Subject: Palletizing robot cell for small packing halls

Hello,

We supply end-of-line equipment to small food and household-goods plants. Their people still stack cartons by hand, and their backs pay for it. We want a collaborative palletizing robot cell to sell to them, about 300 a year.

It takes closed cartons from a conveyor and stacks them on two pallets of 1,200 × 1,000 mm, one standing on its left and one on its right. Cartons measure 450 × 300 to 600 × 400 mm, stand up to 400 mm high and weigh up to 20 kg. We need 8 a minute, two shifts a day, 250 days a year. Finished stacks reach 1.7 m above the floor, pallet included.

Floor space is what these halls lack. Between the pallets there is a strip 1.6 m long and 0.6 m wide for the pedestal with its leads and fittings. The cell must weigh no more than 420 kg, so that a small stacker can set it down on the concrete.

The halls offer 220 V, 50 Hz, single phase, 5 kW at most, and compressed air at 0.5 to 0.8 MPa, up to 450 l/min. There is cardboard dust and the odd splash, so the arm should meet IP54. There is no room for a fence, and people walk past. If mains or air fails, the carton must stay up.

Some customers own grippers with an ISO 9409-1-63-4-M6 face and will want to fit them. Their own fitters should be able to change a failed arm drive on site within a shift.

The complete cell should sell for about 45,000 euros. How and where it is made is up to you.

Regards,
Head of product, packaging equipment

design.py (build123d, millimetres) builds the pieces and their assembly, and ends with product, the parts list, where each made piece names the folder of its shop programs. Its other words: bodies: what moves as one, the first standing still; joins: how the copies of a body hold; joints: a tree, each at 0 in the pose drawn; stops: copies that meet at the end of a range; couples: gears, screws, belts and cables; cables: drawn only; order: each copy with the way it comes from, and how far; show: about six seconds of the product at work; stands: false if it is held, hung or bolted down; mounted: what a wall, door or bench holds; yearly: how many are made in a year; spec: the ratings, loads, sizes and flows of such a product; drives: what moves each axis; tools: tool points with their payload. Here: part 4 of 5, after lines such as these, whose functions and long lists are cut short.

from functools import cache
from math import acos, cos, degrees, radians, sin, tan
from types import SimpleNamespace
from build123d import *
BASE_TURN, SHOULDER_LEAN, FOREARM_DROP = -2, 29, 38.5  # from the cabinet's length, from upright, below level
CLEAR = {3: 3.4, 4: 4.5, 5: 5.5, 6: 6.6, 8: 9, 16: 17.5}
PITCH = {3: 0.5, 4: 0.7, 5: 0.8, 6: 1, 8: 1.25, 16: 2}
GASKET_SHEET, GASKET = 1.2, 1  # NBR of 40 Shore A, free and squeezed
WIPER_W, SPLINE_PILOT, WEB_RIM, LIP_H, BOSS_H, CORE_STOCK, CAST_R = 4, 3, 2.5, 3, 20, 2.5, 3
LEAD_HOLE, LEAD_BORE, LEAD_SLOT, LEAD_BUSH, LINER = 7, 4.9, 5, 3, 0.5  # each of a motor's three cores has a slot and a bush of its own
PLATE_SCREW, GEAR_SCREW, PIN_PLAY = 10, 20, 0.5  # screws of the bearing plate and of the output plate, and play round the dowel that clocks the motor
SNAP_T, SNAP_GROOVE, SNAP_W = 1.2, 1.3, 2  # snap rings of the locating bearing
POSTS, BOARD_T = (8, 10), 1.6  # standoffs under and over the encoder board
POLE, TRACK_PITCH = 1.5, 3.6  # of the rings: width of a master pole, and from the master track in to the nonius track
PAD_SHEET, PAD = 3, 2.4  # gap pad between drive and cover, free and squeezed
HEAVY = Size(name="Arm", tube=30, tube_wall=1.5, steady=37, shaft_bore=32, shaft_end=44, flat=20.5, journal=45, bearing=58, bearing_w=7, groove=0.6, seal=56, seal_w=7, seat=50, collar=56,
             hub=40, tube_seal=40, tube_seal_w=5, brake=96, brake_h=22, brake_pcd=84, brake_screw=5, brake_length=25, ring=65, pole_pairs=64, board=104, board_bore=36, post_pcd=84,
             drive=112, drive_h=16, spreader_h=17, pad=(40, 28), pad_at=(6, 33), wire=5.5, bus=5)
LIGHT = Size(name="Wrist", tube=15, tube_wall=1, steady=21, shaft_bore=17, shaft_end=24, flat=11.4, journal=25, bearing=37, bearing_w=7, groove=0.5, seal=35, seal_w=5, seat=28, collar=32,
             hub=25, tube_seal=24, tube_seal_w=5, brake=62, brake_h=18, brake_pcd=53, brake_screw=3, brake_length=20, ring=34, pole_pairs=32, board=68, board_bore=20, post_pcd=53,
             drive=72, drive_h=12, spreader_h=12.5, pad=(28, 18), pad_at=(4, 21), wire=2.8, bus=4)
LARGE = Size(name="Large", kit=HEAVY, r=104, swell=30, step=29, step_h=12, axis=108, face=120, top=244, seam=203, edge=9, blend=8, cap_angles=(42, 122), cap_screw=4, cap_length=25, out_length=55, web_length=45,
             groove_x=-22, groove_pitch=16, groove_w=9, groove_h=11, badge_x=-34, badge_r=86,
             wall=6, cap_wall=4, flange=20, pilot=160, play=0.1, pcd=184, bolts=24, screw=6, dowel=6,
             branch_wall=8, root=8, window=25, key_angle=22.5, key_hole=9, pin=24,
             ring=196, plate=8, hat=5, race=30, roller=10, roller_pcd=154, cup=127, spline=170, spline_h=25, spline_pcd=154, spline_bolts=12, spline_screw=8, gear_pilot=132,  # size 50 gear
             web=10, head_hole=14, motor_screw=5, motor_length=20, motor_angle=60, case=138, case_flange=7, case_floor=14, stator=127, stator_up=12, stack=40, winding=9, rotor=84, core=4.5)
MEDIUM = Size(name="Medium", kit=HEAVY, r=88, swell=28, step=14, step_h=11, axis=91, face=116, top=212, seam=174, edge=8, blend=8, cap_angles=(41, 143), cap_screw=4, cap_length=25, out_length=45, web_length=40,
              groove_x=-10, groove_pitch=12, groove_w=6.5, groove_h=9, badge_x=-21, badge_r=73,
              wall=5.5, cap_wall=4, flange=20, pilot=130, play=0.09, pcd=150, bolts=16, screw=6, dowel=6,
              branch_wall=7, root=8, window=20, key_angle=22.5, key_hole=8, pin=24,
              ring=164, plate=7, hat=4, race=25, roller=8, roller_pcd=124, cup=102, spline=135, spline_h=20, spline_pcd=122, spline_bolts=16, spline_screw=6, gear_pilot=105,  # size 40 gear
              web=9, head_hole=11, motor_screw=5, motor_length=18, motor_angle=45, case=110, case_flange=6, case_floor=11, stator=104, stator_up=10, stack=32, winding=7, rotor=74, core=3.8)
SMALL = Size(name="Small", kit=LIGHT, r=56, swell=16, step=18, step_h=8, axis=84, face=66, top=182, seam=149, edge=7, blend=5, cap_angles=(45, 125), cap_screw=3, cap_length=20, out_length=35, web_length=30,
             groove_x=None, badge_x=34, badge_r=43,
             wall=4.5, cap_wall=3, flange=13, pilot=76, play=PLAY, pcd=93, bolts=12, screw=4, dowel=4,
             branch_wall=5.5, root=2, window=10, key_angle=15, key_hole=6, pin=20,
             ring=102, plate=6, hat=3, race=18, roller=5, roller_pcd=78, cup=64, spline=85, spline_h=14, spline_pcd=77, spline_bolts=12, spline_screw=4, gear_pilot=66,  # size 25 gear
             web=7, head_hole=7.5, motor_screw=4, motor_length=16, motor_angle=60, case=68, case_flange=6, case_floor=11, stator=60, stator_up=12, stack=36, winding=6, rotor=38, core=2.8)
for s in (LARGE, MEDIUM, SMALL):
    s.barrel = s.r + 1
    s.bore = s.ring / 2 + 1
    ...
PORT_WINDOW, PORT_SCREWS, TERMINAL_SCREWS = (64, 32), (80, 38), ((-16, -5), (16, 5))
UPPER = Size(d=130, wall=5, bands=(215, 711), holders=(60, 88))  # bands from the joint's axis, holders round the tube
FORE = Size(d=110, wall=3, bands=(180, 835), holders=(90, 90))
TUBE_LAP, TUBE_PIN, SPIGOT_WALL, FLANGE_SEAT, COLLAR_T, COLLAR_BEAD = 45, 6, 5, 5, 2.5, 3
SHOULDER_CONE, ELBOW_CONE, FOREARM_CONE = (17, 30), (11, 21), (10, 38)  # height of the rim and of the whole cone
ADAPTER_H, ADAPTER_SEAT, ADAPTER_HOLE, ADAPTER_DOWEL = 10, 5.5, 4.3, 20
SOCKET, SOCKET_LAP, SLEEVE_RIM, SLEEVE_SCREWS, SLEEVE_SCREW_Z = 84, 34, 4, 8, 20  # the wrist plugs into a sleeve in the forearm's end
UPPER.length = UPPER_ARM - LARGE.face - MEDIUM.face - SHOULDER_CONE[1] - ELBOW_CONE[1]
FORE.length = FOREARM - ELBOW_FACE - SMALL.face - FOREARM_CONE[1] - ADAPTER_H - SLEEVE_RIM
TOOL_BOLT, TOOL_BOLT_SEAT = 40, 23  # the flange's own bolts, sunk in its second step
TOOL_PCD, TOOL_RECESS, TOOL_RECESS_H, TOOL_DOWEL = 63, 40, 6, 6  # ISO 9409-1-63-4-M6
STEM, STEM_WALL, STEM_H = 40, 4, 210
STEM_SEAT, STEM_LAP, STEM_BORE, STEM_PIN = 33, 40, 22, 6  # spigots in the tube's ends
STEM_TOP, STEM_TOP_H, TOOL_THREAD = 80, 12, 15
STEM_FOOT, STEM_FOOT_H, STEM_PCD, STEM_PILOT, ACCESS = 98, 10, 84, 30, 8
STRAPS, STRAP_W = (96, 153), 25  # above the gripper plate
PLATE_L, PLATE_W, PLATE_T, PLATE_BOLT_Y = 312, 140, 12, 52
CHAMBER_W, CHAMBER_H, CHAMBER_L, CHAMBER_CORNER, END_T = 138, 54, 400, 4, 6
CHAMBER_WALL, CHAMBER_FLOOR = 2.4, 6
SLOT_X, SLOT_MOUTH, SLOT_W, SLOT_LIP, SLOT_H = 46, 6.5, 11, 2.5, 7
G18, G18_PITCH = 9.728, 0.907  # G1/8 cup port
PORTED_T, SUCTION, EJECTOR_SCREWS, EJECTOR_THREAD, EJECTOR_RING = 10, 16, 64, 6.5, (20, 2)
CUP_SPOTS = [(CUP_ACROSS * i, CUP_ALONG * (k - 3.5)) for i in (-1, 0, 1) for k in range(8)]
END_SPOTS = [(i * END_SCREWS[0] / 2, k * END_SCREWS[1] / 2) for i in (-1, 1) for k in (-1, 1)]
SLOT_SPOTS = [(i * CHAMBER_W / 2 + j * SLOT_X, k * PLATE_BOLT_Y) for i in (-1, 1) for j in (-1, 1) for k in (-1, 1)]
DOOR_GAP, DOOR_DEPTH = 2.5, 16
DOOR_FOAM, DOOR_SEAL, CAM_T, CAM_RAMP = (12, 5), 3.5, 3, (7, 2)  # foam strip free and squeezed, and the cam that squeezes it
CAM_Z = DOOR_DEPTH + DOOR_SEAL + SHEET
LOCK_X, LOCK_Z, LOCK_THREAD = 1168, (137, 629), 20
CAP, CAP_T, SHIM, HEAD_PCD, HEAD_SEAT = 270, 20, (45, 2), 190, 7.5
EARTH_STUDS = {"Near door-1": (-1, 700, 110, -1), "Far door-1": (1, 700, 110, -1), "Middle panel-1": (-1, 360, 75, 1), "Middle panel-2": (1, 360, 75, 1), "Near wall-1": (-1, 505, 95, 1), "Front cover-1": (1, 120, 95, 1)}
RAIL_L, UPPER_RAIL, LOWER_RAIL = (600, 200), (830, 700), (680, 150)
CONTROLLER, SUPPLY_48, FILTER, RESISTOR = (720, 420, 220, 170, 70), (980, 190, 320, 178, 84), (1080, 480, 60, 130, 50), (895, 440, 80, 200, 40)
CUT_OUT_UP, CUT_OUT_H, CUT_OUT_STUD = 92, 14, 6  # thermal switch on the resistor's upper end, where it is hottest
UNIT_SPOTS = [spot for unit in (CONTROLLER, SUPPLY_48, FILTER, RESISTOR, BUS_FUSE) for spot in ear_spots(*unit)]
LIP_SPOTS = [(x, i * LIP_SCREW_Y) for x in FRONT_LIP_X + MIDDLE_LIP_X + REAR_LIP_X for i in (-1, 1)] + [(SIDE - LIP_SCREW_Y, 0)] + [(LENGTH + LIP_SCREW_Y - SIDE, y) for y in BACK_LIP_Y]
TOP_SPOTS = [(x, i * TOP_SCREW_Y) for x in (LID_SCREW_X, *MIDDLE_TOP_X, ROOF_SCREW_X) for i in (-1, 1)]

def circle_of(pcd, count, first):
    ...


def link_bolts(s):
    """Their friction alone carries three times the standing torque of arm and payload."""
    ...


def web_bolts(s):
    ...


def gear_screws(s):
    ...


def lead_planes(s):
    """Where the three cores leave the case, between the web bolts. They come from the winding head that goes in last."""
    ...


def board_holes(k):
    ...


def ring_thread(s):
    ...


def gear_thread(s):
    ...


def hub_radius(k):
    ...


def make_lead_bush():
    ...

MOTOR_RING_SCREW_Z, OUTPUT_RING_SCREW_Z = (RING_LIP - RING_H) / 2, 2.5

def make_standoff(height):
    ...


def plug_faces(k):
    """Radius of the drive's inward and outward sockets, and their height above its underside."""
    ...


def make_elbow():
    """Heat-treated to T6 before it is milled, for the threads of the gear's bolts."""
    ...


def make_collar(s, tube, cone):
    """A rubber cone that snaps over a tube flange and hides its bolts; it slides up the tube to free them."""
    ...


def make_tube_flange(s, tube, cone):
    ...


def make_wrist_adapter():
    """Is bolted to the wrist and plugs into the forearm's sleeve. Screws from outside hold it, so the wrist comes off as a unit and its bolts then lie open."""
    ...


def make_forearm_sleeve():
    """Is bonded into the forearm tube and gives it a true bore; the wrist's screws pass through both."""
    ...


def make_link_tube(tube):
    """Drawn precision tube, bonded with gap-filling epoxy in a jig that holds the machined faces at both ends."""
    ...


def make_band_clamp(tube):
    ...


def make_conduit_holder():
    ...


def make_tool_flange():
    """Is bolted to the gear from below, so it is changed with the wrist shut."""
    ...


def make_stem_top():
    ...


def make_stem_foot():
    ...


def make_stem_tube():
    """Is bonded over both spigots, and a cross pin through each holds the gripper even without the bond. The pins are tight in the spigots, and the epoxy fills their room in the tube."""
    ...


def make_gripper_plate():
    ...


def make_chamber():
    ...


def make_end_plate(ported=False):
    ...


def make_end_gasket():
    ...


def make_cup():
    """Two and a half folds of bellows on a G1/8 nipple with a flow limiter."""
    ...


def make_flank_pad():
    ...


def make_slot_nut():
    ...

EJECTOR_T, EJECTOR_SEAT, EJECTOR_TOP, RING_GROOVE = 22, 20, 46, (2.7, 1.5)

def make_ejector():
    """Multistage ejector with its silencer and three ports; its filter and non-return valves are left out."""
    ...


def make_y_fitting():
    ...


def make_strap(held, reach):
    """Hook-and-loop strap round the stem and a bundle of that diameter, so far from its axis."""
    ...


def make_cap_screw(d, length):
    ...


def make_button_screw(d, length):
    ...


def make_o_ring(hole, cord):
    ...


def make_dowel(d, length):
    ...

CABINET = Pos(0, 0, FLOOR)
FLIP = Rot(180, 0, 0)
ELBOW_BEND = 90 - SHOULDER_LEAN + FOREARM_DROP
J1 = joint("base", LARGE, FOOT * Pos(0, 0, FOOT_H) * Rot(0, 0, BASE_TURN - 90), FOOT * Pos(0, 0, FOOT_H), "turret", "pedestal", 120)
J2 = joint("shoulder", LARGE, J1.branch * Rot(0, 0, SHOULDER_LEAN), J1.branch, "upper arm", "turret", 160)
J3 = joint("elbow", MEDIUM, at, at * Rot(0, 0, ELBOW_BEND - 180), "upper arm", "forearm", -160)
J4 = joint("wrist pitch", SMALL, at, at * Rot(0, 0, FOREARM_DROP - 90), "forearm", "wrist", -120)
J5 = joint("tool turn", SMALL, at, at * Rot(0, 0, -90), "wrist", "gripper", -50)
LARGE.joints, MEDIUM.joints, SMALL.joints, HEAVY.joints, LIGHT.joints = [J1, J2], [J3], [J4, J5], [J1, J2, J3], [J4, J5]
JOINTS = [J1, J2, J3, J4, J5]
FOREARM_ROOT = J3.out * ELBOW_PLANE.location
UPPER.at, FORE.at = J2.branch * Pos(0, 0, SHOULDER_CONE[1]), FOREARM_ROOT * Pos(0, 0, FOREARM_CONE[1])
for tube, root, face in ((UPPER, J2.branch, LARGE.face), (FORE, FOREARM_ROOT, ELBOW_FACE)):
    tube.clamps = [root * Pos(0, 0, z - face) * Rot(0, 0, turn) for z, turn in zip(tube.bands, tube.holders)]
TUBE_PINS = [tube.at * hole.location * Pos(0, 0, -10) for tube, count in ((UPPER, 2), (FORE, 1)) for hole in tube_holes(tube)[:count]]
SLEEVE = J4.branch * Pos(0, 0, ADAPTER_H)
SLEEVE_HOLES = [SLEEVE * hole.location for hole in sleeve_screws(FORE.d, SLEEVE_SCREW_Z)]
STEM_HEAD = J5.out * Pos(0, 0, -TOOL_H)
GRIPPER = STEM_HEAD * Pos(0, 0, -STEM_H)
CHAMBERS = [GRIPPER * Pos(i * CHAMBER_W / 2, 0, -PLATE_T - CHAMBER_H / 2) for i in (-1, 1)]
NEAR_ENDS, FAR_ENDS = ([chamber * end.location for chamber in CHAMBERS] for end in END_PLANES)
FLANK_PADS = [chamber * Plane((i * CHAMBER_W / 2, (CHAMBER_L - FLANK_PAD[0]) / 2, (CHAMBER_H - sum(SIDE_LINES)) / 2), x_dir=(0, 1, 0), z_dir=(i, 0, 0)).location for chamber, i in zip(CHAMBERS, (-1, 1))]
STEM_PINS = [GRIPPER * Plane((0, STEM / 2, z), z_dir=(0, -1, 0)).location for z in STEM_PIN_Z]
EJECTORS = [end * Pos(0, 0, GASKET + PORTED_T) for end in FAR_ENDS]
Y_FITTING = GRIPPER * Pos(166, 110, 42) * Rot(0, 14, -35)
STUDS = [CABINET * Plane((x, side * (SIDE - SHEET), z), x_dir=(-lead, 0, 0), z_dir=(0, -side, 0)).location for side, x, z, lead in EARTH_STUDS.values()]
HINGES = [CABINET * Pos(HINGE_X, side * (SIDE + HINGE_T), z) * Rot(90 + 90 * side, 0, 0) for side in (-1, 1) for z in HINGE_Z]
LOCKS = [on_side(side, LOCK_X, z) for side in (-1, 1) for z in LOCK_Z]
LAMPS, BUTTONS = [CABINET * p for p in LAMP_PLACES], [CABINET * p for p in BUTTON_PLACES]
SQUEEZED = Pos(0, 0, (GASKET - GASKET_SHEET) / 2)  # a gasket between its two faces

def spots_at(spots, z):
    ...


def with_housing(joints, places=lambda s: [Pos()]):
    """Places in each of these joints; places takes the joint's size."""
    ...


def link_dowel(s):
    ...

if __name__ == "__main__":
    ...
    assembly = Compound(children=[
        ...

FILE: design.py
        *[at * make_lead_bush() for at in with_housing(JOINTS, lambda s: [plane.location for plane in lead_planes(s)])],  # Lead bush
        *[at * make_standoff(POSTS[0]) for at in with_housing(JOINTS, lambda s: spots_at(board_holes(s.kit), s.brake_top))],  # Lower standoff
        *[at * make_standoff(POSTS[1]) for at in with_housing(JOINTS, lambda s: spots_at(board_holes(s.kit), s.board_z + BOARD_T))],  # Upper standoff
        *[at * make_cap_screw(3, 6) for at in with_housing(JOINTS, lambda s: spots_at(board_holes(s.kit), s.drive_z + 2))],  # Drive screw
        J2.branch * make_tube_flange(LARGE, UPPER, SHOULDER_CONE),  # Shoulder flange-1
        J2.branch * make_collar(LARGE, UPPER, SHOULDER_CONE),  # Shoulder collar-1
        J3.branch * make_collar(MEDIUM, UPPER, ELBOW_CONE),  # Elbow collar-1
        FOREARM_ROOT * make_collar(MEDIUM, FORE, FOREARM_CONE),  # Forearm collar-1
        UPPER.at * make_link_tube(UPPER),  # Upper tube-1
        J3.branch * make_tube_flange(MEDIUM, UPPER, ELBOW_CONE),  # Elbow flange-1
        J3.out * make_elbow(),  # Elbow-1
        FOREARM_ROOT * make_tube_flange(MEDIUM, FORE, FOREARM_CONE),  # Forearm flange-1
        FORE.at * make_link_tube(FORE),  # Forearm tube-1
        SLEEVE * make_forearm_sleeve(),  # Forearm sleeve-1
        J4.branch * make_wrist_adapter(),  # Wrist adapter-1
        *[J2.branch * at * make_cap_screw(6, 16) for at in spots_at(link_bolts(LARGE), FLANGE_SEAT)],  # Shoulder bolt
        *[face * at * make_cap_screw(6, 16) for face in (J3.branch, FOREARM_ROOT) for at in spots_at(link_bolts(MEDIUM), FLANGE_SEAT)],  # Flange bolt
        *[face * link_dowel(s)[0] * make_dowel(6, 12) for face, s in ((J2.branch, LARGE), (J3.branch, MEDIUM), (FOREARM_ROOT, MEDIUM))],  # Flange dowel
        *[J4.branch * at * make_cap_screw(4, 14) for at in spots_at(link_bolts(SMALL), ADAPTER_SEAT)],  # Adapter bolt
        J4.branch * link_dowel(SMALL)[0] * make_dowel(SMALL.dowel, ADAPTER_DOWEL),  # Adapter dowel-1
        *[at * make_button_screw(6, 20) for at in SLEEVE_HOLES],  # Sleeve screw
        *[at * make_dowel(TUBE_PIN, 10) for at in TUBE_PINS],  # Tube pin
        *[at * make_band_clamp(UPPER) for at in UPPER.clamps],  # Upper band clamp
        *[at * Pos(UPPER.d / 2, 0, 0) * make_conduit_holder() for at in UPPER.clamps],  # Upper conduit holder
        *[at * make_band_clamp(FORE) for at in FORE.clamps],  # Forearm band clamp
        *[at * Pos(FORE.d / 2, 0, 0) * make_conduit_holder() for at in FORE.clamps],  # Forearm conduit holder
        J5.out * make_tool_flange(),  # Tool flange-1
        STEM_HEAD * Pos(TOOL_PCD / 2, 0, -6) * make_dowel(TOOL_DOWEL, 12),  # Stem dowel-1
        STEM_HEAD * make_stem_top(),  # Stem top-1
        GRIPPER * make_stem_tube(),  # Stem tube-1
        GRIPPER * make_stem_foot(),  # Stem foot-1
        *[at * make_dowel(STEM_PIN, STEM) for at in STEM_PINS],  # Stem pin
        *[STEM_HEAD * at * FLIP * make_cap_screw(6, 25) for at in spots_at(circle_of(TOOL_PCD, 4, 45), -STEM_TOP_H)],  # Tool screw
        GRIPPER * make_gripper_plate(),  # Gripper plate-1
        *[GRIPPER * at * make_cap_screw(6, 20) for at in spots_at(circle_of(STEM_PCD, 4, 0), STEM_FOOT_H) + spots_at(SLOT_SPOTS, 0)],  # Gripper screw
        *[GRIPPER * at * make_slot_nut() for at in spots_at(SLOT_SPOTS, -PLATE_T - SLOT_LIP)],  # Slot nut
        *[at * make_chamber() for at in CHAMBERS],  # Vacuum chamber
        *[at * make_flank_pad() for at in FLANK_PADS],  # Flank pad
        *[at * SQUEEZED * make_end_gasket() for at in NEAR_ENDS + FAR_ENDS],  # End gasket
        *[at * Pos(0, 0, GASKET) * make_end_plate() for at in NEAR_ENDS],  # End plate
        *[at * Pos(0, 0, GASKET) * make_end_plate(True) for at in FAR_ENDS],  # Ported end plate
        *[end * at * make_button_screw(4, 16) for end in NEAR_ENDS for at in spots_at(END_SPOTS, GASKET + END_T)],  # End screw
        *[end * at * make_button_screw(4, 20) for end in FAR_ENDS for at in spots_at(END_SPOTS, GASKET + PORTED_T)],  # Long end screw
        *[at * Pos(0, 0, RING_GROOVE[1] / 2) * make_o_ring(*EJECTOR_RING) for at in EJECTORS],  # Ejector seal
        *[at * make_ejector() for at in EJECTORS],  # Ejector
        *[ejector * Pos(i * EJECTOR_SCREWS / 2, 0, EJECTOR_SEAT) * make_cap_screw(4, 25) for ejector in EJECTORS for i in (-1, 1)],  # Ejector screw
        *[chamber * at * make_cup() for chamber in CHAMBERS for at in spots_at(CUP_SPOTS, -CHAMBER_H / 2)],  # Suction cup
        GRIPPER * Pos(0, 0, STRAPS[1]) * Rot(0, 0, 81) * make_strap(30, 58),  # Conduit strap-1
        GRIPPER * Pos(0, 0, STRAPS[0]) * Rot(0, 0, 81) * make_strap(24, 40),  # Tube strap-1
        Y_FITTING * make_y_fitting(),  # Y fitting-1
    ])


# ================================================================ pieces
GREY, WHITE, BLACK, BRIGHT, DARK = "#9c9fa1 paint", "#f1f1ee paint", "#1d1e20 paint", "aluminium", "blackened steel"
PIECES = {}


def made(name, material, finish, **more):
    PIECES[name] = {"folder": name.lower().replace(" ", "_"), "material": material, "finish": finish, **more}


def bought(name, what, finish=None, grams=None, material="steel", **more):
    PIECES[name] = {"bought": what, **({"finish": finish} if finish else {}), **({"grams": grams, "material": material} if grams else {}), **more}


def thread(male, d, pitch, z0, z1, x=0, y=0):
    return {"male": male, "d": d, "pitch": pitch, "from": [x, y, z0], "to": [x, y, z1]}


def radial_thread(d, outside, inside, z):
    return {"male": False, "d": d, "pitch": PITCH[d], "from": [outside, 0, z], "to": [inside, 0, z]}


for name in ("Base plate", "Column foot", "Column", "Gusset", "Column cap", "Head plate", "Riser foot", "Riser tube", "Riser head"):
    made(name, "mild steel S235", BLACK)
for name in ("Front cover", "Front lid", "Middle panel", "Near wall", "Far wall", "Back", "Near door frame", "Far door frame", "Near door", "Far door"):
    made(name, "steel DC01", WHITE)
for name in ("Valve tray", "Valve cover"):
    made(name, "steel DC01", BLACK)
for name in ("Foot", "Elbow"):
    made(name, "aluminium A356", GREY)
for name in ("Wrist adapter", "Forearm sleeve", "Upper tube", "Forearm tube", "End plate", "Ported end plate"):
    made(name, "aluminium 6061-T6", BLACK)
for name in ("Shoulder collar", "Elbow collar", "Forearm collar"):
    made(name, "rubber EPDM", "black rubber")
for name in ("Shoulder flange", "Elbow flange", "Forearm flange", "Tool flange", "Stem top", "Stem tube", "Stem foot", "Gripper plate"):
    made(name, "aluminium 6061-T6", BRIGHT)
made("Mounting plate", "galvanised steel DX51D", "zinc steel")
made("Foot cover", "aluminium 5052-H32", BRIGHT)
made("Vacuum chamber", "aluminium 6063-T6", BRIGHT)
made("End gasket", "rubber NBR", "black rubber")
made("Foot gasket", "rubber NBR", "grey rubber")

# Gear, motor and grams of circular spline, inner ring, wave generator, flexspline, outer ring, stator and rotor
for s, gears, motor, grams in ((LARGE, {"Large": (50, 120), "Shoulder": (50, 160)}, "127 x 40, 48 V, 8.5 N m, 2200 rpm, 2 kW, 40 A", (1800, 2300, 1300, 550, 1650, 2300, 1050)),
                               (MEDIUM, {"Medium": (40, 160)}, "104 x 32, 48 V, 4.3 N m, 2200 rpm, 1 kW, 22 A", (900, 1100, 650, 350, 1250, 1200, 580)),
                               (SMALL, {"Small": (25, 120), "Tool": (25, 50)}, "60 x 36, 48 V, 1.4 N m, 4000 rpm, 590 W, 14 A", (240, 310, 190, 90, 320, 480, 140))):
    for part, material, finish in (("housing", "aluminium A356", GREY), ("cover", "aluminium A356", GREY), ("gasket", "rubber NBR", "grey rubber"), ("output plate", "aluminium 6061-T6", BRIGHT),
                                   ("bearing plate", "aluminium 6061-T6", BRIGHT), ("motor case", "aluminium 6061-T6", BRIGHT), ("rotor shaft", "alloy steel 42CrMo4", "steel"), ("cable tube", "case-hardening steel 16MnCr5", "steel")):
        made(f"{s.name} {part}", material, finish)
    for name, (size, ratio) in gears.items():
        for part, mass in zip(("circular spline", "inner ring", "wave generator", "flexspline", "outer ring"), grams):
            threads = {"threads": [thread(False, s.spline_screw, PITCH[s.spline_screw], s.spline_z, s.spline_z - ring_thread(s), x, y) for x, y in web_bolts(s)]} if part == "inner ring" else {}
            if part == "outer ring":
                threads = {"threads": [thread(False, 3, PITCH[3], s.race_z, s.race_z + gear_thread(s), x, y) for x, y in gear_screws(s)]
                           + [thread(False, s.screw, PITCH[s.screw], s.race_z, s.race_z + s.race, x, y) for x, y in link_bolts(s) if name == "Tool"]}
            if part == "wave generator":
                threads = {"threads": [radial_thread(4, hub_radius(s.kit), s.kit.flat, s.hub_screw_z)]}
            bought(f"{name} {part}", f"slim-flange hollow-shaft strain wave reducer {s.ring} across, gear set {size}, {ratio}:1, with crossed roller output bearing", "steel", mass, **threads)
    bought(f"{s.name} stator", f"frameless servo motor {motor}", "copper", grams[5])
    bought(f"{s.name} rotor", f"frameless servo motor {motor}", DARK, grams[6])
    bought(f"{s.name} wiper", f"wiper seal {s.ring} x {s.ring + 5} x {WIPER_W}, NBR", "grey rubber", s.ring // 25, "rubber NBR")
    bought(f"{s.name} tube liner", f"collared PTFE sleeve {s.kit.tube - 2 * s.kit.tube_wall:g} x {LINER}, {s.tube_top:.0f} long", "white plastic", s.kit.tube // 2 - 1, "PTFE")
    bought(f"{s.name} dowel", f"ISO2338 {s.dowel}x{2 * s.dowel}")
    bought(f"{s.name} spline dowel", f"ISO2338 {s.dowel}x{s.pin}")
    bought(f"{s.name} motor screw", f"ISO4762 M{s.motor_screw}x{s.motor_length}", DARK)
    bought(f"{s.name} output bolt", f"ISO4762 M{s.screw}x{s.out_length}", DARK)
    bought(f"{s.name} web bolt", f"ISO4762 M{s.spline_screw}x{s.web_length}", DARK)
for k, s, bearing, steady, torque, amps, grams in ((HEAVY, LARGE, "ball bearing 6809-2RS, 45 x 58 x 7", "ball bearing 6706-2RS, 30 x 37 x 4", 10, "40 A, 80 A peak", (12, 28, 650, 70, 200, 4)),
                                                   (LIGHT, SMALL, "ball bearing 6805-2RS, 25 x 37 x 7", "ball bearing 6702-2RS, 15 x 21 x 4", 2, "15 A, 35 A peak", (7, 15, 220, 20, 65, 2))):
    brake = f"spring-applied hollow-shaft holding brake, {torque} N m, 24 V {torque + 6} W"
    for ring in ("inner", "outer"):
        bought(f"{k.name} tube bearing {ring}", steady, "steel", grams[5])
    bought(f"{k.name} bore ring", f"snap ring for a {k.bearing} bore, {SNAP_T} thick", DARK, round(k.bearing / 18, 1), "spring steel", flexible=True)
    bought(f"{k.name} shaft ring", f"snap ring for a {k.journal} shaft, {SNAP_T} thick", DARK, round(k.journal / 18, 1), "spring steel", flexible=True)
    bought(f"{k.name} gap pad", f"self-adhesive thermal gap pad {k.pad[0]} x {k.pad[1]} x {PAD_SHEET}, 5 W/m K", "grey rubber", k.pad[0] * k.pad[1] // 110, "silicone")
    bought(f"{k.name} bearing inner", bearing, "steel", grams[0])
    bought(f"{k.name} bearing outer", bearing, "steel", grams[1])
    bought(f"{k.name} brake", brake, "zinc steel", grams[2], threads=[thread(False, 3, 0.5, k.brake_h, k.brake_h - 7, x, y) for x, y in board_holes(k)])
    bought(f"{k.name} brake disc", brake, DARK, grams[3])
    bought(f"{k.name} servo drive", f"hollow-shaft servo drive, EtherCAT with safe torque off, safely limited speed, dynamic braking contacts and non-volatile turn count, 48 V, {amps}", "green plastic", grams[4], "FR4")
    bought(f"{k.name} wave spring", f"wave spring washer {k.bearing} for bearing preload", "steel", k.bearing // 25, "spring steel", flexible=True)
    bought(f"{k.name} tube seal", f"shaft seal {k.tube} x {k.tube_seal} x {k.tube_seal_w}, NBR", "black rubber", 4, "rubber NBR")
    bought(f"{k.name} shaft seal", f"shaft seal {k.journal} x {k.seal} x {k.seal_w}, NBR", "black rubber", 6, "rubber NBR")
    for name, hole, z in (("motor", k.shaft_end, MOTOR_RING_SCREW_Z), ("output", k.tube, OUTPUT_RING_SCREW_Z)):
        bought(f"{k.name} {name} encoder ring", f"magnetic nonius encoder ring, master track outside with {k.pole_pairs} pairs of {POLE} mm poles, {k.ring} across, on a hub for a {hole} shaft", DARK, (k.ring ** 2 - hole ** 2) // 70, "aluminium",
               threads=[radial_thread(3, k.ring / 2, hole / 2, z)])
    bought(f"{k.name} brake screw", f"ISO4762 M{k.brake_screw}x{k.brake_length}", DARK)
    bought(f"{k.name} cover screw", f"ISO4762 M{s.cap_screw}x{s.cap_length}", "stainless steel")
    made(f"{k.name} encoder board", "FR4", "green plastic")
for name, height in zip(("Lower standoff", "Upper standoff"), POSTS):
    bought(name, f"hex standoff M3 x {height}, male to female", "brass", 1.5, "brass", threads=[thread(True, 3, 0.5, 0, -6), thread(False, 3, 0.5, height, height - 6)])

for name, what in {"Mounting screw": "ISO4762 M6x12", "Rail screw": "ISO4762 M4x6", "Unit screw": "ISO4762 M4x6", "Earth screw": "ISO4762 M4x12", "Earth nut": "ISO4032 M6", "Manifold screw": "ISO4762 M6x35", "Lip screw": "ISO4762 M6x10", "Top screw": "ISO4762 M5x12",
                   "Clinch nut": "CLINCH M5", "Hinge screw": "ISO7380 M5x8", "Cam screw": "ISO7380 M5x8", "Nut M20": "ISO4035 M20x1.5", "Nut M16": "ISO4035 M16x1.5", "Air set screw": "ISO4762 M5x8",
                   "Tray screw": "ISO4762 M5x14", "Valve screw": "ISO4762 M5x20", "Box nut": "CLINCH M4", "Box screw": "ISO7380 M4x6", "Foot dowel": "ISO2338 8x20", "Foot bolt": "ISO4762 M16x55", "Terminal screw": "ISO7380 M3x8",
                   "Drive screw": "ISO4762 M3x6", "Ring screw": "ISO4026 M3x5", "Hub screw": "ISO4026 M4x6", "Flange dowel": "ISO2338 6x12", "Adapter bolt": "ISO4762 M4x14", "Adapter dowel": "ISO2338 4x20", "Tube pin": "ISO2338 6x10", "Stem dowel": "ISO2338 6x12",
                   "Head bolt": "ISO4762 M16x30", "Riser bolt": "ISO4762 M16x40", "Inlet screw": "ISO7380 M4x12", "Inlet nut": "ISO4032 M4", "Stem pin": "ISO2338 6x40",
                   "Tool screw": "ISO4762 M6x25", "Gripper screw": "ISO4762 M6x20", "End screw": "ISO7380 M4x16", "Long end screw": "ISO7380 M4x20", "Ejector screw": "ISO4762 M4x25"}.items():
    bought(name, what, "stainless steel")
bought("Tool output bolt", f"ISO4762 M{SMALL.screw}x{TOOL_BOLT}", DARK)
bought("Plate screw", f"ISO10642 M3x{PLATE_SCREW}", DARK)
bought("Gear screw", f"ISO10642 M3x{GEAR_SCREW}", DARK)
bought("Shoulder bolt", "ISO4762 M6x16", DARK)
bought("Flange bolt", "ISO4762 M6x16", DARK)
bought("Sleeve screw", "ISO7380 M6x20", DARK)
bought("Foot cover screw", "ISO7380 M4x10", DARK)
for d, grams in ((22, 8), (32, 10)):
    bought(f"Nut M{d}", f"lock nut M{d} x 1.5", "nickel", grams, "brass", threads=[thread(False, d, 1.5, 0, 6)])
for name, what, finish, grams, d, length in (("Sensor socket", "M12 panel socket, 5 poles, 24 V 4 A", "nickel", 25, 16, 16), ("Air union", "self-sealing bulkhead air coupling for 8 mm tube", "nickel", 70, 16, 26),
                                             ("Cable gland", "cable gland M20 x 1.5", "black plastic", 12, 20, 13),
                                             ("Conduit gland", "conduit gland M32 x 1.5", "black plastic", 25, 32, 14), ("Push button", "push button 22 mm, 24 V", "green plastic", 40, 22, 45),
                                             ("Stop button", "emergency stop button 22 mm, two channels, 24 V", "red plastic", 70, 22, 55), ("Isolator", "main switch, 2 poles, 250 V 32 A", "red plastic", 180, 22, 60),
                                             ("Signal lamp", "dome signal lamp with buzzer, LED, 24 V 2 W", "black plastic", 60, 22, 20), ("Lock body", "quarter-turn cam lock", "chrome", 25, LOCK_THREAD, DOOR_DEPTH)):
    bought(name, what, finish, grams, "brass" if finish in ("nickel", "chrome") else "PA6 V0", threads=[thread(True, d, 1.5, 0, -length)])
bought("Lamp dome", PIECES["Signal lamp"]["bought"], "white plastic", 15, "PC")
bought("Mains connector", "circular mains connector with square flange, 3 poles, 250 V 30 A", "nickel", 140, "brass")
bought("Lock insert", "quarter-turn cam lock", "chrome", 20, "zinc", threads=[thread(False, 5, 0.8, -CAM_Z - CAM_T, 10 - CAM_Z - CAM_T)])
bought("Lock cam", "ramped cam 32 mm for a quarter-turn lock", "zinc steel", 15)
for name in ("Wall leaf", "Door leaf"):
    bought(name, "cabinet hinge 58 x 56, 180 degrees", "stainless steel", 70, "zinc")
for name, what, finish, grams in (("PLC", "programmable controller, 16 safety inputs and outputs, 24 V 10 W", "dark grey plastic", 600), ("Control supply", "switching power supply, 230 V to 24 V 10 A", "grey plastic", 1000),
                                  ("Control fuses", "electronic fuse, four ways, 24 V 6 A each", "grey plastic", 90), ("Safety relay", "safety controller, five two-channel inputs, delayed contacts 6 A, 24 V 4 W", "yellow plastic", 300), ("Breaker", "circuit breaker, 2 poles, 230 V C25", "white plastic", 240),
                                  ("Contactor", "DC contactor 100 A, coil 24 V 5 W", "grey plastic", 550), ("Terminal row", "row of terminal blocks, 24 V", "grey plastic", 300),
                                  ("Touch screen", "touch screen 10 inch, 24 V 12 W", "black plastic", 1100), ("Filter fan", "filter fan 24 V 6 W", "light grey plastic", 450), ("Outlet filter", "outlet filter 125", "light grey plastic", 150),
                                  ("Sensor plug", "M12 plug, 5 poles", "nickel", 20), ("Vacuum switch", "two-channel digital vacuum switch, 24 V 1 W, with panel clips", "#d9d6cc plastic", 80),
                                  ("Foot terminals", "keyed connector block, 48 V 120 A and bus", "grey plastic", 50), ("Y fitting", "push-in Y fitting for 6 mm tube", "light grey plastic", 12)):
    bought(name, what, finish, grams, "PC-ABS V0")
PIECES["Sensor socket"]["threads"].append(thread(False, 12, 1, 11, 5))
PIECES["Sensor plug"]["threads"] = [thread(True, 12, 1, 11, 5.5)]
PIECES["Foot terminals"]["threads"] = [thread(False, 3, 0.5, 0, -8, x, y) for x, y in TERMINAL_SCREWS]

for name, what, grams in (("Motion controller", "robot motion controller with brake chopper and power limit, EtherCAT, 48 V 100 A", 2200), ("Motor supply", "fan-cooled switching power supply, 230 V to 48 V 4500 W", 5500),
                          ("Bus fuse", "electronic fuse, 80 V DC 63 A, 100 A for 3 s", 160), ("Mains filter", "mains filter 250 V 30 A", 600), ("Braking resistor", "braking resistor 0.8 ohm 600 W", 1200),
                          ("Air manifold", "air manifold, six ways, with non-return valve and pressure switch 24 V", 280),
                          ("Valve block", "solenoid valves on a sub-base, a normally open 3/2 for vacuum and a normally shut 2/2 for blow-off, 24 V 5 W", 450),
                          ("Ejector", "multistage vacuum ejector with filter, silencer and non-return valves in suction and blow-off, 200 l/min at 0.45 MPa", 240)):
    bought(name, what, "black plastic" if name == "Ejector" else BRIGHT, grams, "aluminium")
PIECES["Braking resistor"]["threads"] = [thread(False, 4, PITCH[4], RESISTOR[4], RESISTOR[4] - CUT_OUT_STUD - 2, 0, CUT_OUT_UP)]
bought("Thermal switch", "bimetal thermal cut-out on an M4 stud, normally closed, opens at 150 C, reset by hand, 24 V 2 A", "nickel", 9, "brass", threads=[thread(True, 4, PITCH[4], 0, -CUT_OUT_STUD)])
for name, finish, grams in (("Air set", "#b3b0a6 paint", 750), ("Air bowl", "#8e887c paint", 90), ("Regulator knob", "black plastic", 60), ("Filter drain", "black plastic", 10), ("Air gauge", "#27346f plastic", 30), ("Lubricator face", "#27346f plastic", 10)):
    bought(name, "filter-regulator and lubricator set G3/8, with bracket and elbows", finish, grams, "aluminium")
for name, length in zip(("Long rail", "Short rail"), RAIL_L):
    bought(name, f"top-hat rail 35 x 7.5 x {length}", "zinc steel", length // 3)
for name, tube in (("Upper", UPPER), ("Forearm", FORE)):
    bought(f"{name} band clamp", f"band clamp {tube.d} with conduit holder", "stainless steel", tube.d, "stainless steel 304")
    bought(f"{name} conduit holder", f"band clamp {tube.d} with conduit holder", "black plastic", 20, "PA6")
bought("Lead bush", f"rubber cable bush {LEAD_HOLE}", "black rubber", 0.4, "rubber EPDM")
bought("Wrist fuse", "blade fuse 58 V 25 A", "clear", 1, "PA6")
bought("Door seal", f"self-adhesive closed-cell EPDM foam strip {DOOR_FOAM[0]} x {DOOR_FOAM[1]}, 3.1 m", "black rubber", 25, "foam")
bought("Flank pad", "self-adhesive bumper 24 x 12 x 1.5", "black rubber", 0.5, "rubber EPDM")
bought("Levelling shim", f"laminated peel shim {CLEAR[16]} x {SHIM[0]} x {SHIM[1]}", "stainless steel", 21, "stainless steel 304")
bought("Diamond pin", "diamond locating pin 8 x 20", "steel", 7)
bought("Earth bar", "earth bar, four ways", "brass", 50, "brass")
bought("Earth stud", "flanged earthing weld stud M6 x 10", "copper", 3, threads=[thread(True, 6, PITCH[6], 10, 1)])
bought("Plate grommet", "rubber grommet 30", "black rubber", 5, "rubber EPDM")
bought("Earth lug", "ring cable lug M6 with lock washer teeth", "tin", 2, "copper")
bought("Grommet", "rubber grommet 22", "black rubber", 3, "rubber EPDM")
bought("Ejector seal", "ORING 20x2", "black rubber")
bought("Slot nut", "T-slot nut M6", "zinc steel", 6, threads=[thread(False, 6, 1, 0, -5)])
bought("Suction cup", "bellows suction cup 42, 2.5 folds, G1/8 nipple with sealing ring and flow limiter", "#17559c rubber", 22, "rubber NBR", threads=[thread(True, G18, G18_PITCH, 0, CHAMBER_FLOOR)])
for name in ("Conduit strap", "Tube strap"):
    bought(name, f"hook-and-loop strap 25, {name.lower()}", "black fabric", 6, "fabric", flexible=True)


# ================================================================ bodies, joins, axes and order of assembly
def n(name, count=1, batch=0):
    """The names of a batch of copies."""
    return [f"{name}-{batch * count + k + 1}" for k in range(count)]


def of(j, part, count=1):
    """The copies of a part in joint j, whether its gear, its size, its kit or all joints share it."""
    for prefix, joints in (("Shoulder " if j is J2 else "Tool " if j is J5 else "", [j]), (j.size.name + " ", j.size.joints), (j.size.kit.name + " ", j.size.kit.joints)):
        if prefix and prefix + part in PIECES:
            return n(prefix + part, count, joints.index(j))
    return n(part, count, JOINTS.index(j))


def pairs(firsts, seconds, how):
    count = max(len(firsts), len(seconds))
    return [[a, b, how] for a, b in zip(firsts * (count // len(firsts)), seconds * (count // len(seconds)))]


def point(place, *p):
    return [round(v, 3) for v in (place * Pos(*p) if p else place).position]


def way(place, *v):
    return [round(c, 6) for c in (place * Pos(*(v or (0, 0, 1)))).position - place.position]


def put(copies, source=None, travel=60, **more):
    return {"put": copies, **({"from": source, "travel": travel} if source else {}), **more}


def singly(copies, source, travel):
    return [put([copy], source, travel) for copy in copies]


def group(name, *steps):
    return {"group": name, "steps": list(steps)}


UP, DOWN, FRONT, REAR, NEAR, FAR = [0, 0, 1], [0, 0, -1], [-1, 0, 0], [1, 0, 0], [0, -1, 0], [0, 1, 0]
DOOR_FRAMES = ["Near door frame-1", "Far door frame-1"]
BODIES = {
    "pedestal": [], "turret": [],
    "upper arm": ["Wrist fuse-1", "Shoulder flange-1", "Shoulder collar-1", "Upper tube-1", "Elbow flange-1", "Elbow collar-1", *n("Shoulder bolt", LARGE.bolts), *n("Flange bolt", MEDIUM.bolts), *n("Flange dowel", 2), *n("Tube pin", 2), *n("Upper band clamp", 2), *n("Upper conduit holder", 2)],
    "forearm": ["Elbow-1", "Forearm flange-1", "Forearm collar-1", "Forearm tube-1", "Forearm sleeve-1", "Wrist adapter-1", *n("Flange bolt", MEDIUM.bolts, 1), "Flange dowel-3", *n("Adapter bolt", SMALL.bolts), "Adapter dowel-1", "Tube pin-3",
                *n("Sleeve screw", SLEEVE_SCREWS), *n("Forearm band clamp", 2), *n("Forearm conduit holder", 2)],
    "wrist": [],
    "gripper": ["Tool flange-1", "Stem dowel-1", "Stem top-1", "Stem tube-1", "Stem foot-1", *n("Stem pin", 2), *n("Tool screw", 4), "Gripper plate-1", *n("Gripper screw", 12), *n("Slot nut", 8), *n("Vacuum chamber", 2), *n("End gasket", 4),
                *n("End plate", 2), *n("Ported end plate", 2), *n("End screw", 8), *n("Long end screw", 8), *n("Ejector seal", 2), *n("Ejector", 2),
                *n("Ejector screw", 4), *n("Flank pad", 2), *n("Suction cup", 48), "Conduit strap-1", "Tube strap-1", "Y fitting-1"]}
# The cabinet's panels and the sawn sections are too large to tumble: their cut edges are dressed by hand, the panels' on both sides and before the brake.
# The pedestal is MAG welded, the sheet corners TIG welded and ground shut, the door frames stitch welded and seam-sealed before the powder, the earth studs stud welded.
# Every screw of arm and gripper gets medium threadlocker, and the faces round each gear get flange sealant. The Y fitting hangs on its three tubes.
# The M6 bolts that go into the castings are tightened to 10 N m.
JOINS = [*pairs(["Column foot-1"], ["Base plate-1", "Column-1", *n("Gusset", 4)], "weld"), *pairs(["Column-1"], ["Column cap-1", *n("Gusset", 4)], "weld"), *pairs(["Riser tube-1"], ["Riser foot-1", "Riser head-1"], "weld"), ["Front lid-1", "Front cover-1", "weld"],
         *pairs(["Near wall-1", "Far wall-1"], ["Back-1"], "weld"), *pairs(DOOR_FRAMES, ["Near wall-1", "Far wall-1"], "weld"), *pairs(n("Door seal", 2), DOOR_FRAMES, "glue"),
         *pairs(["Stem foot-1", "Stem top-1"], ["Stem tube-1"], "glue"), *pairs(n("Stem pin", 2), ["Stem foot-1", "Stem top-1"], "press"), *pairs(n("Flank pad", 2), n("Vacuum chamber", 2), "glue"),
         *[pair for k, sheet in enumerate(("Near wall-1", "Near door-1", "Far wall-1", "Far door-1")) for pair in pairs(n("Clinch nut", 4, k), [sheet], "press")], *pairs(n("Clinch nut", 2, 8), ["Front cover-1"], "press"),
         *pairs(["PLC-1", "Control supply-1", "Control fuses-1", "Safety relay-1", "Breaker-1", *n("Contactor", 2)], ["Long rail-1"], "snap"), *pairs(n("Terminal row", 2), n("Short rail", 2), "snap"),
         *pairs(["Touch screen-1", "Filter fan-1", "Outlet filter-1"], ["Back-1"], "snap"), ["Vacuum switch-1", "Valve tray-1", "snap"], ["Grommet-1", "Front cover-1", "snap"],
         ["Plate grommet-1", "Mounting plate-1", "snap"], *pairs(n("Earth stud", len(EARTH_STUDS)), list(EARTH_STUDS), "weld"), *pairs(n("Box nut", 4), ["Valve cover-1"], "press"),
         ["Box nut-5", "Valve tray-1", "press"], ["Wrist fuse-1", "Arm servo drive-3", "press"],
         ["Foot dowel-1", "Riser head-1", "press"], ["Diamond pin-1", "Riser head-1", "glue"], ["Stem dowel-1", "Tool flange-1", "press"], ["Adapter dowel-1", "Small housing-1", "press"],
         *pairs(n("Flange dowel", 3), ["Large housing-2", "Medium housing-1", "Elbow-1"], "press"),
         *pairs(["Shoulder flange-1", "Elbow flange-1"], ["Upper tube-1"], "glue"), *pairs(["Forearm flange-1", "Forearm sleeve-1"], ["Forearm tube-1"], "glue"),
         *[[f"{name} collar-1", f"{name} flange-1", "snap"] for name in ("Shoulder", "Elbow", "Forearm")],
         *pairs(n("Tube pin", 3), ["Shoulder flange-1", "Elbow flange-1", "Forearm flange-1"], "press"),
         *pairs(n("Upper band clamp", 2), ["Upper tube-1"], "clamp"), *pairs(n("Forearm band clamp", 2), ["Forearm tube-1"], "clamp"), *pairs(["Conduit strap-1", "Tube strap-1"], ["Stem tube-1"], "tie")]
AXES, COUPLES, DRIVES, STOPS = [], [], [], []

# Range from the drawn pose, rated torque (motor x ratio x 0.78), the gear's peak torque, speed, and the link that the gear's output is bolted to.
# These are the joints' own ranges. The controller keeps the links off the cabinet and off each other, and, with the conduit fitted, base and wrist within half a turn
# Each drive keeps its count of whole turns in non-volatile memory, and the brake holds the joint while the power is off; a joint that wakes at another angle than it stored asks to be homed.
# The elbow holds 500 N m with 20 kg far out; its rated torque asks 15.4 kPa of the motor's air gap, which a shut motor gives for good.
# The shoulder holds 940 N m with 20 kg plumb at full reach, where the controller eases its acceleration; over a pallet's nearer places and the empty returns the mean is about 630, under the gear's nominal 690.
for j, limits, rated, peak, speed, link in ((J1, (-360, 360), 790, 1400, 100, "Foot-1"), (J2, (-125 - SHOULDER_LEAN, 125 - SHOULDER_LEAN), 1050, 1530, 80, "Large housing-1"),
                                            (J3, (-160 - ELBOW_BEND, 160 - ELBOW_BEND), 530, 840, 80, "Elbow-1"), (J4, (-360, 360), 130, 215, 200, "Small housing-2"), (J5, (-360, 360), 55, 125, 360, "Tool flange-1")):
    rotor, j.link = f"{j.name} rotor", link
    BODIES[j.body] += [c for part, count in (("housing", 1), ("cover", 1), ("gasket", 1), ("wiper", 1), ("bearing plate", 1), ("motor case", 1), ("stator", 1), ("circular spline", 1), ("inner ring", 1), ("web bolt", j.size.spline_bolts),
                                             ("spline dowel", 1), ("motor screw", 4), ("shaft seal", 1), ("bearing outer", 2), ("bore ring", 1), ("wave spring", 1), ("brake", 1), ("brake screw", 3), ("encoder board", 1),
                                             ("servo drive", 1), ("gap pad", 1), ("cover screw", 4), ("Lower standoff", 3), ("Upper standoff", 3), ("Drive screw", 3), ("Lead bush", 3), ("Plate screw", 2)) for c in of(j, part, count)]
    BODIES[j.out_body] += [c for part in ("output plate", "cable tube", "tube liner", "tube bearing inner", "flexspline", "outer ring", "dowel", "output encoder ring") for c in of(j, part)]
    BODIES[j.out_body] += of(j, "output bolt", j.size.bolts) + of(j, "Gear screw", 2) + of(j, "Ring screw", 2)[1:]
    BODIES[rotor] = [c for part in ("rotor shaft", "rotor", "shaft ring", "wave generator", "Hub screw", "tube seal", "tube bearing outer", "brake disc", "motor encoder ring") for c in of(j, part)]
    BODIES[rotor] += of(j, "bearing inner", 2) + of(j, "Ring screw", 2)[:1]
    for a, b, how in (("stator", "motor case", "glue"), ("rotor", "rotor shaft", "glue"), ("wave generator", "rotor shaft", "glue"), ("cable tube", "output plate", "glue"), ("tube liner", "cable tube", "press"),
                      ("wiper", "housing", "press"), ("shaft seal", "bearing plate", "press"), ("tube seal", "wave generator", "press"), ("tube bearing outer", "rotor shaft", "glue"),
                      ("spline dowel", "housing", "press"), ("bore ring", "motor case", "snap"), ("shaft ring", "rotor shaft", "snap"), ("gap pad", "servo drive", "glue")):
        JOINS += pairs(of(j, a), of(j, b), how)
    JOINS += pairs(of(j, "bearing inner", 2), of(j, "rotor shaft"), "press") + pairs(of(j, "Lead bush", 3), of(j, "motor case"), "press") + pairs(of(j, "dowel"), [link], "press")
    on, moves = (j.out_body, j.body) if j.ratio > 0 else (j.body, j.out_body)
    AXES += [{"name": j.name, "type": "hinge", "on": on, "moves": moves, "at": point(j.at, 0, 0, j.size.roller_z), "axis": way(j.at), "range": list(limits)},
             {"name": rotor, "type": "hinge", "on": j.body, "moves": rotor, "at": point(j.at, 0, 0, j.size.rotor_z), "axis": way(j.at)}]
    COUPLES.append({"follows": rotor, "drive": j.name, "ratio": j.ratio, "between": of(j, "wave generator") + of(j, "flexspline"), "unit": True})
    DRIVES.append({"joint": j.name, "by": of(j, "stator") + of(j, "rotor"), "rated": rated, "peak": peak, "speed": speed, "brake": True})

for k, (word, side) in enumerate((("Near", -1), ("Far", 1))):
    door, locks = f"{word.lower()} door", [f"{word.lower()} {where} lock" for where in ("lower", "upper")]
    BODIES[door] = [f"{word} door-1", *n("Door leaf", 2, k), *n("Clinch nut", 4, 2 * k + 1), *n("Hinge screw", 4, 2 * k + 1), *n("Lock body", 2, k), *n("Nut M20", 2, k), *[f"Earth {part}-{k + 1}" for part in ("stud", "lug", "nut")]]
    AXES.append({"name": door, "type": "hinge", "on": "pedestal", "moves": door, "at": point(HINGES[2 * k]), "axis": [0, 0, side], "range": [0, 180], "after": {lock: 90 for lock in locks}, "holds_by": "hand"})
    STOPS += [{"joint": door, "at": 0, "between": [f"{word} door-1", f"Door seal-{k + 1}"]}, {"joint": door, "at": 180, "between": [f"Door leaf-{2 * k + 1}", f"Wall leaf-{2 * k + 1}"]}]
    for i, lock in enumerate(locks, 2 * k + 1):
        BODIES[lock] = [f"Lock insert-{i}", f"Lock cam-{i}", f"Cam screw-{i}"]
        # A lock turns a quarter turn between stops and detents of its own, which are left out
        AXES.append({"name": lock, "type": "hinge", "on": door, "moves": lock, "at": point(LOCKS[i - 1]), "axis": [0, side, 0], "holds_by": [f"Lock body-{i}", f"Lock insert-{i}"]})


def bench_steps(j):
    """Motor and gear of a joint, each a closed unit; the motor is run in with its brake and wave generator, and the output bolts are dropped into the gear."""
    top, foot, far = way(j.at), way(j.at, 0, 0, -1), j.size.top
    (front_in, rear_in), (front_out, rear_out) = of(j, "bearing inner", 2), of(j, "bearing outer", 2)
    return [group(f"{j.name} shaft", put(of(j, "rotor shaft")), put(of(j, "rotor"), top, far), put([front_in, front_out], foot, far), put(of(j, "tube bearing inner") + of(j, "tube bearing outer"), top, 20)),
            group(f"{j.name} bearing plate", put(of(j, "bearing plate")), put(of(j, "shaft seal"), foot), put(of(j, "wave spring"), top)),
            group(f"{j.name} wave generator", put(of(j, "wave generator")), put(of(j, "tube seal"), foot)),
            group(f"{j.name} motor", put(of(j, "motor case")), put([rear_in, rear_out], foot, far), put(of(j, "bore ring"), foot, far), put(of(j, "stator"), foot, far),
                  *[put([bush], way(j.at * plane.location), 20) for bush, plane in zip(of(j, "Lead bush", 3), lead_planes(j.size))], put([f"@{j.name} shaft"], foot, far), put(of(j, "shaft ring"), top),
                  put([f"@{j.name} bearing plate"], foot, far), put(of(j, "Plate screw", 2), foot, 30), put([f"@{j.name} wave generator"], foot), put(of(j, "Hub screw"), way(j.at, 1, 0, 0), 30),
                  put(of(j, "brake") + of(j, "brake disc"), top), put(of(j, "brake screw", 3), top), put(of(j, "motor encoder ring"), top), put(of(j, "Ring screw", 2)[:1], way(j.at, -1, 0, 0), 30)),
            group(f"{j.name} output plate", put(of(j, "output plate")), put(of(j, "cable tube"), top, 30)),
            group(f"{j.name} gear", put([c for part in ("flexspline", "outer ring", "inner ring", "circular spline") for c in of(j, part)]),
                  put([f"@{j.name} output plate"], foot, far), put(of(j, "Gear screw", 2), foot, 30), *[put(of(j, "output bolt", j.size.bolts), top, 70)] * (j is not J5))]


def joint_steps(j, *more):
    """A whole joint, which is run in and calibrated on the bench and stays so when it is fitted or swapped. The web bolts stay when the motor is drawn by its own four screws."""
    top, foot, far = way(j.at), way(j.at, 0, 0, -1), j.size.top
    return [*bench_steps(j),
            group(f"{j.name} joint", put(of(j, "housing")), put(of(j, "spline dowel"), foot, far), put(of(j, "wiper"), foot, 20), put([f"@{j.name} gear"], foot, far), put(of(j, "web bolt", j.size.spline_bolts), top, far),
                  put([f"@{j.name} motor"], top, far), put(of(j, "motor screw", 4), top, far), put(of(j, "tube liner"), top, far),
                  *[put(of(j, part, count), top, 80) for part, count in (("Lower standoff", 3), ("encoder board", 1), ("output encoder ring", 1))], put(of(j, "Ring screw", 2)[1:], way(j.at, -1, 0, 0), 30),
                  *[put(of(j, part, count), top, 80) for part, count in (("Upper standoff", 3), ("servo drive", 1), ("Drive screw", 3), ("gap pad", 1))], *[put(["Wrist fuse-1"], top, 30)] * (j is J3), *more)]


def link_dowel_step(j):
    return put(of(j, "dowel"), way(j.at), 20)


def closing_steps(j):
    """Before these, the link has pushed the output bolts back, a long key has driven them through the web's key holes, and the leads are plugged."""
    return [put(of(j, part, count), way(j.at), 80) for part, count in (("gasket", 1), ("cover", 1), ("cover screw", 4))]


def flange_steps(face, dowel, flange, bolts):
    collar = [put([flange.replace("flange", "collar")], way(face), 90)] if "flange" in flange else []
    return [put([dowel], way(face), 20), put([flange], way(face), 30), put(bolts, way(face), 70), *collar]


def tube_steps(tube, name, k):
    """A link tube with its clamps is bonded over the first flange and pinned."""
    along = way(tube.at)
    return [put([f"{name} tube-1"], along), *[put([f"{name} band clamp-{i}", f"{name} conduit holder-{i}"], along, tube.length) for i in (1, 2)], put([f"Tube pin-{2 * k + 1}"], way(TUBE_PINS[2 * k]), 20)]


def earth_steps(panel):
    k = list(EARTH_STUDS).index(panel)
    return [put([f"Earth {part}-{k + 1}"], way(STUDS[k]), 15) for part in ("stud", "lug", "nut")]


def door_steps(word, k, outside, inside):
    return [group(f"{word} door", put([f"{word} door-1"]), *earth_steps(f"{word} door-1"), put(n("Clinch nut", 4, 2 * k + 1), inside, 20), *[put([f"Lock body-{i}", f"Lock insert-{i}"], outside) for i in (2 * k + 1, 2 * k + 2)], put(n("Nut M20", 2, k), inside, 30)),
            put([f"@{word} door"], outside), *[put([f"Wall leaf-{i}", f"Door leaf-{i}"], outside, 20) for i in (2 * k + 1, 2 * k + 2)], put(n("Hinge screw", 8, k), outside, 20),
            put(n("Lock cam", 2, k), inside, 20), put(n("Cam screw", 2, k), inside, 20)]


SLOPE_OUT, SLOPE_IN = way(BUTTONS[0]), way(BUTTONS[0], 0, 0, -1)
CHAMBER_WAYS = way(NEAR_ENDS[0]), way(FAR_ENDS[0])
ORDER = [
    put(["Base plate-1"]), put(["Column foot-1"], UP), put(["Column-1"], UP), put(n("Gusset", 4), UP), put(["Column cap-1"], UP),
    put(n("Levelling shim", 4), UP), put(["Head plate-1"], UP), put(n("Head bolt", 4), UP),
    put(["Air manifold-1"], FRONT), put(n("Manifold screw", 2), FRONT), put(["Mounting plate-1"], REAR), put(n("Mounting screw", 3), UP), put(n("Mounting screw", 3, 1), REAR),
    put(["Long rail-1", "Short rail-1"], NEAR), put(n("Rail screw", 4), NEAR), put(["Short rail-2"], FAR), put(n("Rail screw", 2, 2), FAR), put(["Terminal row-2", "Earth bar-2"], FAR), put(n("Earth screw", 2, 1), FAR),
    put(["Earth bar-1", "Plate grommet-1"], NEAR), put(n("Earth screw", 2), NEAR),
    put(["PLC-1", "Control supply-1", "Control fuses-1", "Safety relay-1", "Breaker-1", *n("Contactor", 2), "Terminal row-1", "Motion controller-1", "Motor supply-1", "Bus fuse-1", "Mains filter-1", "Braking resistor-1"], NEAR),
    put(n("Unit screw", len(UNIT_SPOTS)), NEAR), put(["Thermal switch-1"], NEAR, 20),
    group("front", put(["Front cover-1"]), put(["Front lid-1"], UP), *earth_steps("Front cover-1"), put(n("Clinch nut", 2, 8), REAR, 20), put([*n("Sensor socket", 6), *n("Air union", 4), "Mains connector-1", "Grommet-1"], FRONT),
          put(n("Nut M16", 10), REAR, 40), put(n("Inlet screw", 4), FRONT), put(n("Inlet nut", 4), REAR, 30)),
    group("rear", put(["Near wall-1"]), put(DOOR_FRAMES[:1], FAR), put(["Back-1"], FAR), group("far wall", put(["Far wall-1"]), put(DOOR_FRAMES[1:], NEAR)), put(["@far wall"], FAR), *earth_steps("Near wall-1"),
          put(["Door seal-1"], NEAR, 30), put(["Door seal-2"], FAR, 30),
          put(n("Clinch nut", 4), FAR, 20), put(n("Clinch nut", 4, 2), NEAR, 20), *[put([f"Signal lamp-{i}", f"Lamp dome-{i}"], UP) for i in (1, 2)], put(n("Nut M22", 2), DOWN, 30),
          put([*n("Push button", 3), "Touch screen-1"], SLOPE_OUT), put(n("Nut M22", 5)[2:], SLOPE_IN, 50), put(["Stop button-1", "Isolator-1", "Cable gland-1", "Filter fan-1", "Outlet filter-1"], REAR, 80),
          put([*n("Nut M22", 7)[5:], "Nut M20-5"], FRONT, 65), *door_steps("Near", 0, NEAR, FAR), *door_steps("Far", 1, FAR, NEAR)),
    put(["@front"], FRONT, 300), put(["@rear"], REAR, 800),
    *[step for panel, side in zip(n("Middle panel", 2), (NEAR, FAR)) for step in (group(f"earthed {panel}", put([panel]), *earth_steps(panel)), put([f"@earthed {panel}"], side, 100))],
    put(n("Lip screw", len(LIP_SPOTS)) + n("Top screw", len(TOP_SPOTS)), UP, 30),
    put(["Air set-1", *n("Air bowl", 2), "Regulator knob-1", "Filter drain-1", "Air gauge-1", "Lubricator face-1"], FRONT), put(n("Air set screw", 2), FRONT, 90), put(["Sensor plug-1"], FRONT),
    group("valve tray", put(["Valve tray-1"]), put(["Box nut-5"], DOWN, 20), put(["Conduit gland-1"], FAR), put(["Nut M32-1"], NEAR, 30)),
    put(["@valve tray"], UP), put(n("Tray screw", 4), UP, 30), put(["Valve block-1"], UP, 90), put(n("Valve screw", 2), UP, 90), put(["Vacuum switch-1"], FRONT),
    group("valve cover", put(["Valve cover-1"]), put(n("Box nut", 4), REAR, 20)), put(["@valve cover"], UP, 90), put(n("Box screw", 4), FRONT, 20), put(["Box screw-5"], UP, 20),
    group("riser", put(["Riser foot-1"]), put(["Riser tube-1"], UP), put(["Riser head-1"], UP), put(["Foot dowel-1", "Diamond pin-1"], UP)),
    put(["@riser"], UP), *singly(n("Riser bolt", 4), UP, 150), put(["Conduit gland-2"], DOWN),
    put(["Foot-1"], UP), put(n("Foot bolt", 4), UP, 120), put(["Cable gland-2"], REAR, 30),
    group("foot cover", put(["Foot terminals-1"]), put(["Foot cover-1"], NEAR), put(n("Terminal screw", 2), NEAR, 20)), put(["Foot gasket-1"], NEAR), put(["@foot cover"], NEAR), put(n("Foot cover screw", 4), NEAR, 20),
    *joint_steps(J1), link_dowel_step(J1), put(["@base joint"], way(J1.at)), *closing_steps(J1),
    # The upper arm is bonded in its jig with both joints, and the forearm with the elbow and the sleeve
    *joint_steps(J3, *flange_steps(J3.branch, "Flange dowel-2", "Elbow flange-1", n("Flange bolt", MEDIUM.bolts))),
    *joint_steps(J2, *flange_steps(J2.branch, "Flange dowel-1", "Shoulder flange-1", n("Shoulder bolt", LARGE.bolts)), *tube_steps(UPPER, "Upper", 0), put(["@elbow joint"], way(UPPER.at)), put(["Tube pin-2"], way(TUBE_PINS[1]), 20)),
    link_dowel_step(J2), put(["@shoulder joint"], way(J2.at)), *closing_steps(J2),
    group("elbow output", put(["Elbow-1"]), *flange_steps(FOREARM_ROOT, "Flange dowel-3", "Forearm flange-1", n("Flange bolt", MEDIUM.bolts, 1)), *tube_steps(FORE, "Forearm", 1),
          put(["Forearm sleeve-1"], way(FORE.at)), link_dowel_step(J3)),
    put(["@elbow output"], way(J3.at, 0, 0, -1)), *closing_steps(J3),
    *joint_steps(J4, *flange_steps(J4.branch, "Adapter dowel-1", "Wrist adapter-1", n("Adapter bolt", SMALL.bolts))), put(["@wrist pitch joint"], way(FORE.at)),
    *[put([screw], way(hole), 30) for screw, hole in zip(n("Sleeve screw", SLEEVE_SCREWS), SLEEVE_HOLES)],
    *joint_steps(J5, link_dowel_step(J4)), put(["@tool turn joint"], way(J4.at, 0, 0, -1)), *closing_steps(J4), *closing_steps(J5),
    group("tool output", put(["Tool flange-1"]), put(["Stem dowel-1"], DOWN, 20), link_dowel_step(J5)), put(["@tool output"], DOWN), put(of(J5, "output bolt", SMALL.bolts), DOWN, 70),
    group("stem", put(["Stem foot-1"]), put(["Stem tube-1"], UP), put(["Stem top-1"], UP), put(n("Stem pin", 2), way(GRIPPER, 0, 1, 0)), put(["Gripper plate-1"], DOWN), *singly(n("Gripper screw", 4), UP, 30)),
    put(["@stem"], DOWN), *singly(n("Tool screw", 4), DOWN, 30),
    *[step for k in (0, 1) for step in (
        group(f"chamber {k + 1}", put(n("Vacuum chamber", 1, k)), put(n("Slot nut", 2, 2 * k)[:1] + n("Slot nut", 2, 2 * k + 1)[:1], CHAMBER_WAYS[0], 170), put(n("Slot nut", 2, 2 * k)[1:] + n("Slot nut", 2, 2 * k + 1)[1:], CHAMBER_WAYS[1], 170),
              *[put(copies, CHAMBER_WAYS[far], 30) for far, (plate, screw) in enumerate((("End plate", "End screw"), ("Ported end plate", "Long end screw")))
                for copies in (n("End gasket", 1, k + 2 * far), n(plate, 1, k), n(screw, 4, k))],
              put(n("Ejector seal", 1, k), CHAMBER_WAYS[1], 30), put(n("Ejector", 1, k), CHAMBER_WAYS[1], 30), put(n("Ejector screw", 2, k), CHAMBER_WAYS[1], 40), put(n("Suction cup", 24, k), DOWN, 20),
              put(n("Flank pad", 1, k), way(FLANK_PADS[k]), 20)),
        put([f"@chamber {k + 1}"], DOWN), *singly(n("Gripper screw", 4, k + 1), UP, 30))],
    put(["Conduit strap-1", "Tube strap-1"], in_place="wound"), put(["Y fitting-1"], UP, 30)]


# ================================================================ cables and air lines
def cornered(body, place, radius, *corners):
    """A run in straight legs with bends of that radius, as points with their directions."""
    p = [Vector(c) for c in corners]
    legs = [(b - a).normalized() for a, b in zip(p, p[1:])]
    stops = [(p[0], legs[0])]
    for corner, a, b in zip(p[1:], legs, legs[1:]):
        back = radius * tan(acos(max(-1, min(1, a.dot(b)))) / 2)
        stops += [(corner - a * back, a), (corner + b * back, b)]
    stops.append((p[-1], legs[-1]))
    return [[body, point(place, *q), way(place, *v)] for k, (q, v) in enumerate(stops) if k == 0 or (q - stops[k - 1][0]).length > 0.5]


def flowing(start, free, end):
    """A free run from the last stop of start through free (body, point) to the first stop of end."""
    p = [Vector(*start[-1][1]), *[Vector(*q) for _, q in free], Vector(*end[0][1])]
    legs = [b - a for a, b in zip(p, p[1:])]
    ways = [(a.normalized() * b.length + b.normalized() * a.length).normalized() for a, b in zip(legs, legs[1:])]
    return start + [[body, list(q), [round(c, 4) for c in v]] for (body, q), v in zip(free, ways)] + end


def stop(body, place, p, v):
    return [[body, point(place, *p), way(place, *v)]]


def back(run):
    return [[body, p, [-c for c in v]] for body, p, v in run[::-1]]


def cable(d, finish, through):
    CABLES.append({"d": d, "finish": finish, "through": through})


def wire(d, finish, *corners, place=CABINET, body="pedestal"):
    cable(d, finish, cornered(body, place, 3.3 * d, *corners))


def lead_bend(k):
    return 3.15 * max(k.wire, k.bus)


def through_shaft(j, y):
    """From the output's side, up the cable tube, to the drive's inward socket."""
    inner, _, z = plug_faces(j.size.kit)
    return cornered(j.body, j.at, lead_bend(j.size.kit), (0, y, j.size.brake_top), (0, y, j.size.drive_z + z), (-inner, y, j.size.drive_z + z))


def to_branch(j, y):
    """From the drive's outward socket, down past the motor case, into the branch."""
    s = j.size
    (_, outer, z), r = plug_faces(s.kit), lead_bend(s.kit)
    x = max(outer + r, s.case / 2 + 8)
    return cornered(j.body, j.at, r, (outer, y, s.drive_z + z), (x, y, s.drive_z + z), (x, y, s.axis), (x + r, y, s.axis))


def in_output(j, y):
    return stop(j.out_body, j.out, (0, y, 14), (0, 0, 1))
